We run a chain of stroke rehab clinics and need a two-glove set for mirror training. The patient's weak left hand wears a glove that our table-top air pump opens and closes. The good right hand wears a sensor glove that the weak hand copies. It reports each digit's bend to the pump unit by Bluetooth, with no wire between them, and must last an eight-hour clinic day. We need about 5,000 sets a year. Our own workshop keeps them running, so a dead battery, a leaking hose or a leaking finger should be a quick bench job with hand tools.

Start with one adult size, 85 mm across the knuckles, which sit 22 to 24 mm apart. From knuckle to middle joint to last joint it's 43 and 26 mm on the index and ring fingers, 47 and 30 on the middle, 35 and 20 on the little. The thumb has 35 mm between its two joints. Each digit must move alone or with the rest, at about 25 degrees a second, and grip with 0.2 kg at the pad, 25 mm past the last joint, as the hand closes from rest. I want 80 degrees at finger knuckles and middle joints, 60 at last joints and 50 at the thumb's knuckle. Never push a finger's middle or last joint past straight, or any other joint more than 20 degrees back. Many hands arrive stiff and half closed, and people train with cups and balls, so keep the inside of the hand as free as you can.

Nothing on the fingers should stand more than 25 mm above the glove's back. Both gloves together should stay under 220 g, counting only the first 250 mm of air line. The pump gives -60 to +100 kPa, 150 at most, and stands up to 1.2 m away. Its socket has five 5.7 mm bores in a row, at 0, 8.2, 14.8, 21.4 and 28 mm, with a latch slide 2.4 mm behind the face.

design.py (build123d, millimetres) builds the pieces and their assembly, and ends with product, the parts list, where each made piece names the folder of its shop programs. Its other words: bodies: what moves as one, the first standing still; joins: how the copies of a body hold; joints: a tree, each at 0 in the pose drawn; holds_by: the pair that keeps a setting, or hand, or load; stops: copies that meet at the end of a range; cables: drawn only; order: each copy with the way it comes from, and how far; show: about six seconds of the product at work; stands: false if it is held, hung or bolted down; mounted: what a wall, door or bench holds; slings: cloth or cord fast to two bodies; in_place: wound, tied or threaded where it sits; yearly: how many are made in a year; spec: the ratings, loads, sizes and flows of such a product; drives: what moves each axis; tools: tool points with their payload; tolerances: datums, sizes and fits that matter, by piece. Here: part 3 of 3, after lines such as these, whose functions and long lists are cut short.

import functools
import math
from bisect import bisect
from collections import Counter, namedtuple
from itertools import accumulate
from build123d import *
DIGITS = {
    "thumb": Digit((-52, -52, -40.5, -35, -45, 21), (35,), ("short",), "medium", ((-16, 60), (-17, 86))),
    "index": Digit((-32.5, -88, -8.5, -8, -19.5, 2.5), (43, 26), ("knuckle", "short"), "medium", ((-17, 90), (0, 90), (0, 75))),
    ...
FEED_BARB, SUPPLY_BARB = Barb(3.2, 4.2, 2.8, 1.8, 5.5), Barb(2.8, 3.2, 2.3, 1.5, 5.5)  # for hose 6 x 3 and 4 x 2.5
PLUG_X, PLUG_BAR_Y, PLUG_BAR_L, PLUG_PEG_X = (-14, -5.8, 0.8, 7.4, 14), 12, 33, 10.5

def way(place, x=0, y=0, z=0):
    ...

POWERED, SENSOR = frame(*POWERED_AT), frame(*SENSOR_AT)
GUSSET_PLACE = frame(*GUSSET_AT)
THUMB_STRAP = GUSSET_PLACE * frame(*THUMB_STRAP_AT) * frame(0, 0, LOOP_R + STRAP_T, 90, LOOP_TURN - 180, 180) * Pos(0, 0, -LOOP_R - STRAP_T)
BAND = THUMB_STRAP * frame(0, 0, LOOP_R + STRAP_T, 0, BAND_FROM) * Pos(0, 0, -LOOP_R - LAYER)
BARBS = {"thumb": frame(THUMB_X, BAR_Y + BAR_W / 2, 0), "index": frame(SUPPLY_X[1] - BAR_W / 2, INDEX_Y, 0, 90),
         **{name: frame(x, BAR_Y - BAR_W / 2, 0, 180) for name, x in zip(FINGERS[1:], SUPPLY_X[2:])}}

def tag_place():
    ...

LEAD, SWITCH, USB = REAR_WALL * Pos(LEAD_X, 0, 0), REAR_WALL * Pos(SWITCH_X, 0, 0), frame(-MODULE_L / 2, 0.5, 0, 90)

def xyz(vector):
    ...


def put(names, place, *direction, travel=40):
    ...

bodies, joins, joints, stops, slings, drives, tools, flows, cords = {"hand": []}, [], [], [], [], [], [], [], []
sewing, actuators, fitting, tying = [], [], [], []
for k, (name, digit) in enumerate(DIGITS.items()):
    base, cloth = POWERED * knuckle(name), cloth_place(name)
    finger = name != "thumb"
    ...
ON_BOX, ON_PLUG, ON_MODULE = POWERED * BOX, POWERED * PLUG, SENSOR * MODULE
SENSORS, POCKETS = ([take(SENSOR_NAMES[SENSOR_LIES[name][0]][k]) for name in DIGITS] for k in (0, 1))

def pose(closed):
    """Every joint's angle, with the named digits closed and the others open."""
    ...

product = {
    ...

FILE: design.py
    "order": [
        {"put": ["Back panel-1"]},
        put("Thumb gusset-1", POWERED * GUSSET_PLACE, -1, 0, -1),
        *sewing,
        put("Cuff binding-1", POWERED, 0, 1, 0), put(["Inner cuff flap-1", "Web strap-1"], POWERED, 0, 0, -1),
        *(step for patch, strap in enumerate(("Outer cuff flap", "Palm strap"), 1) for step in (
            {"group": strap, "steps": [{"put": [f"{strap}-1"]}, put(f"Hook patch-{patch}", POWERED, 0, 0, 1)]}, put(f"@{strap}", POWERED, 0, 0, -1))),
        {"group": "Thumb strap", "steps": [{"put": ["Thumb strap-1"]}, put("Loop patch-1", POWERED * BAND, -1, 0, -1), put("Hook patch-3", POWERED * THUMB_STRAP, 0, 0, 1)]},
        put("@Thumb strap", POWERED * GUSSET_PLACE, 0, 0, 1),
        {"group": "hose set", "steps": [
            {"put": ["Hose coupler-1"]}, put("Sealing ball-1", ON_BOX, -1, 0, 0),
            *({"put": [f"{name.title()} feed hose-1"], "path": [xyz(way(ON_BOX * BARBS[name], 0, FEED_BARB.length + 1, 0)), xyz(way(ON_BOX, 0, 0, -60))]} for name in DIGITS),
            put("Hose sleeve-1", ON_BOX, 0, 0, 1),
            *({"put": [f"{name.title()} supply hose-1"], "in_place": "threaded"} for name in DIGITS),
            put("Junction box base-1", ON_BOX, 0, 0, -1), put("Junction box lid-1", ON_BOX, 0, 0, 1), put(["Screw-1", "Screw-2", "Hook patch-4"], ON_BOX, 0, 0, -1),
            put("Plug insert-1", ON_PLUG, 0, 1, 0), put([f"O-ring-{k + 1}" for k in range(len(PLUG_X))], ON_PLUG, 0, 1, 0),
            put("Plug shell-1", ON_PLUG, 0, 0, 1), put("Plug shell-2", ON_PLUG, 0, 0, -1)]},
        put("@hose set", ON_BOX, 0, 0, 1, travel=150),
        *actuators, *fitting, *tying,
        put("Hose tag-1", POWERED * tag_place(), 0, 0, 1),
        put("Sensor glove back-1", SENSOR, 0, 0, 1),
        put(["Piping-1", "Loop pad-1"], SENSOR, 0, 0, 1), put(SENSORS, SENSOR, 0, 0, -1), put(POCKETS, SENSOR, 0, 0, -1), put("Sensor glove palm-1", SENSOR, 0, 0, -1),
        put("Cuff hem-1", SENSOR, 0, 1, 0),
        {"group": "radio", "steps": [{"put": ["Radio board-1"]}, put(["Lead socket-1", "Cell plug-1"], ON_MODULE, 0, 0, 1),
                                     put(["Switch case-1", "Switch knob-1"], ON_MODULE, 0, 0, 1), put("Switch slider-1", ON_MODULE, 0, 0, 1),
                                     put("Lead plug-1", ON_MODULE * LEAD, 0, 1, 0)]},
        {"group": "module", "steps": [
            {"put": ["Module base-1"]}, *(put(name, ON_MODULE, 0, 0, 1) for name in ("Cell tape-1", "Lithium cell-1", "Cell film-1", "@radio", "Module lid-1")),
            put(["Screw-3", "Screw-4"], ON_MODULE, 0, 0, -1), put("Hook patch-5", ON_MODULE, 0, 0, -1)]},
        put("@module", ON_MODULE, 0, 0, 1),
    ],
    "show": [{"move": pose(closed), "seconds": seconds} for closed, seconds in (((), 0.8), (DIGITS, 1.8), ((), 1.4), (("thumb", "index"), 1.2), ((), 1))],
    "stands": False,
    "mounted": ["Back panel-1", "Sensor glove back-1"],  # they are worn on the hands; the sensor glove's fingers bend too, but have no joints here
    "spec": {"grams": 190, "volts": 3.7, "run_hours": 8, "flows": flows},  # an estimate: 150 g for the powered glove and 40 g for the other
}
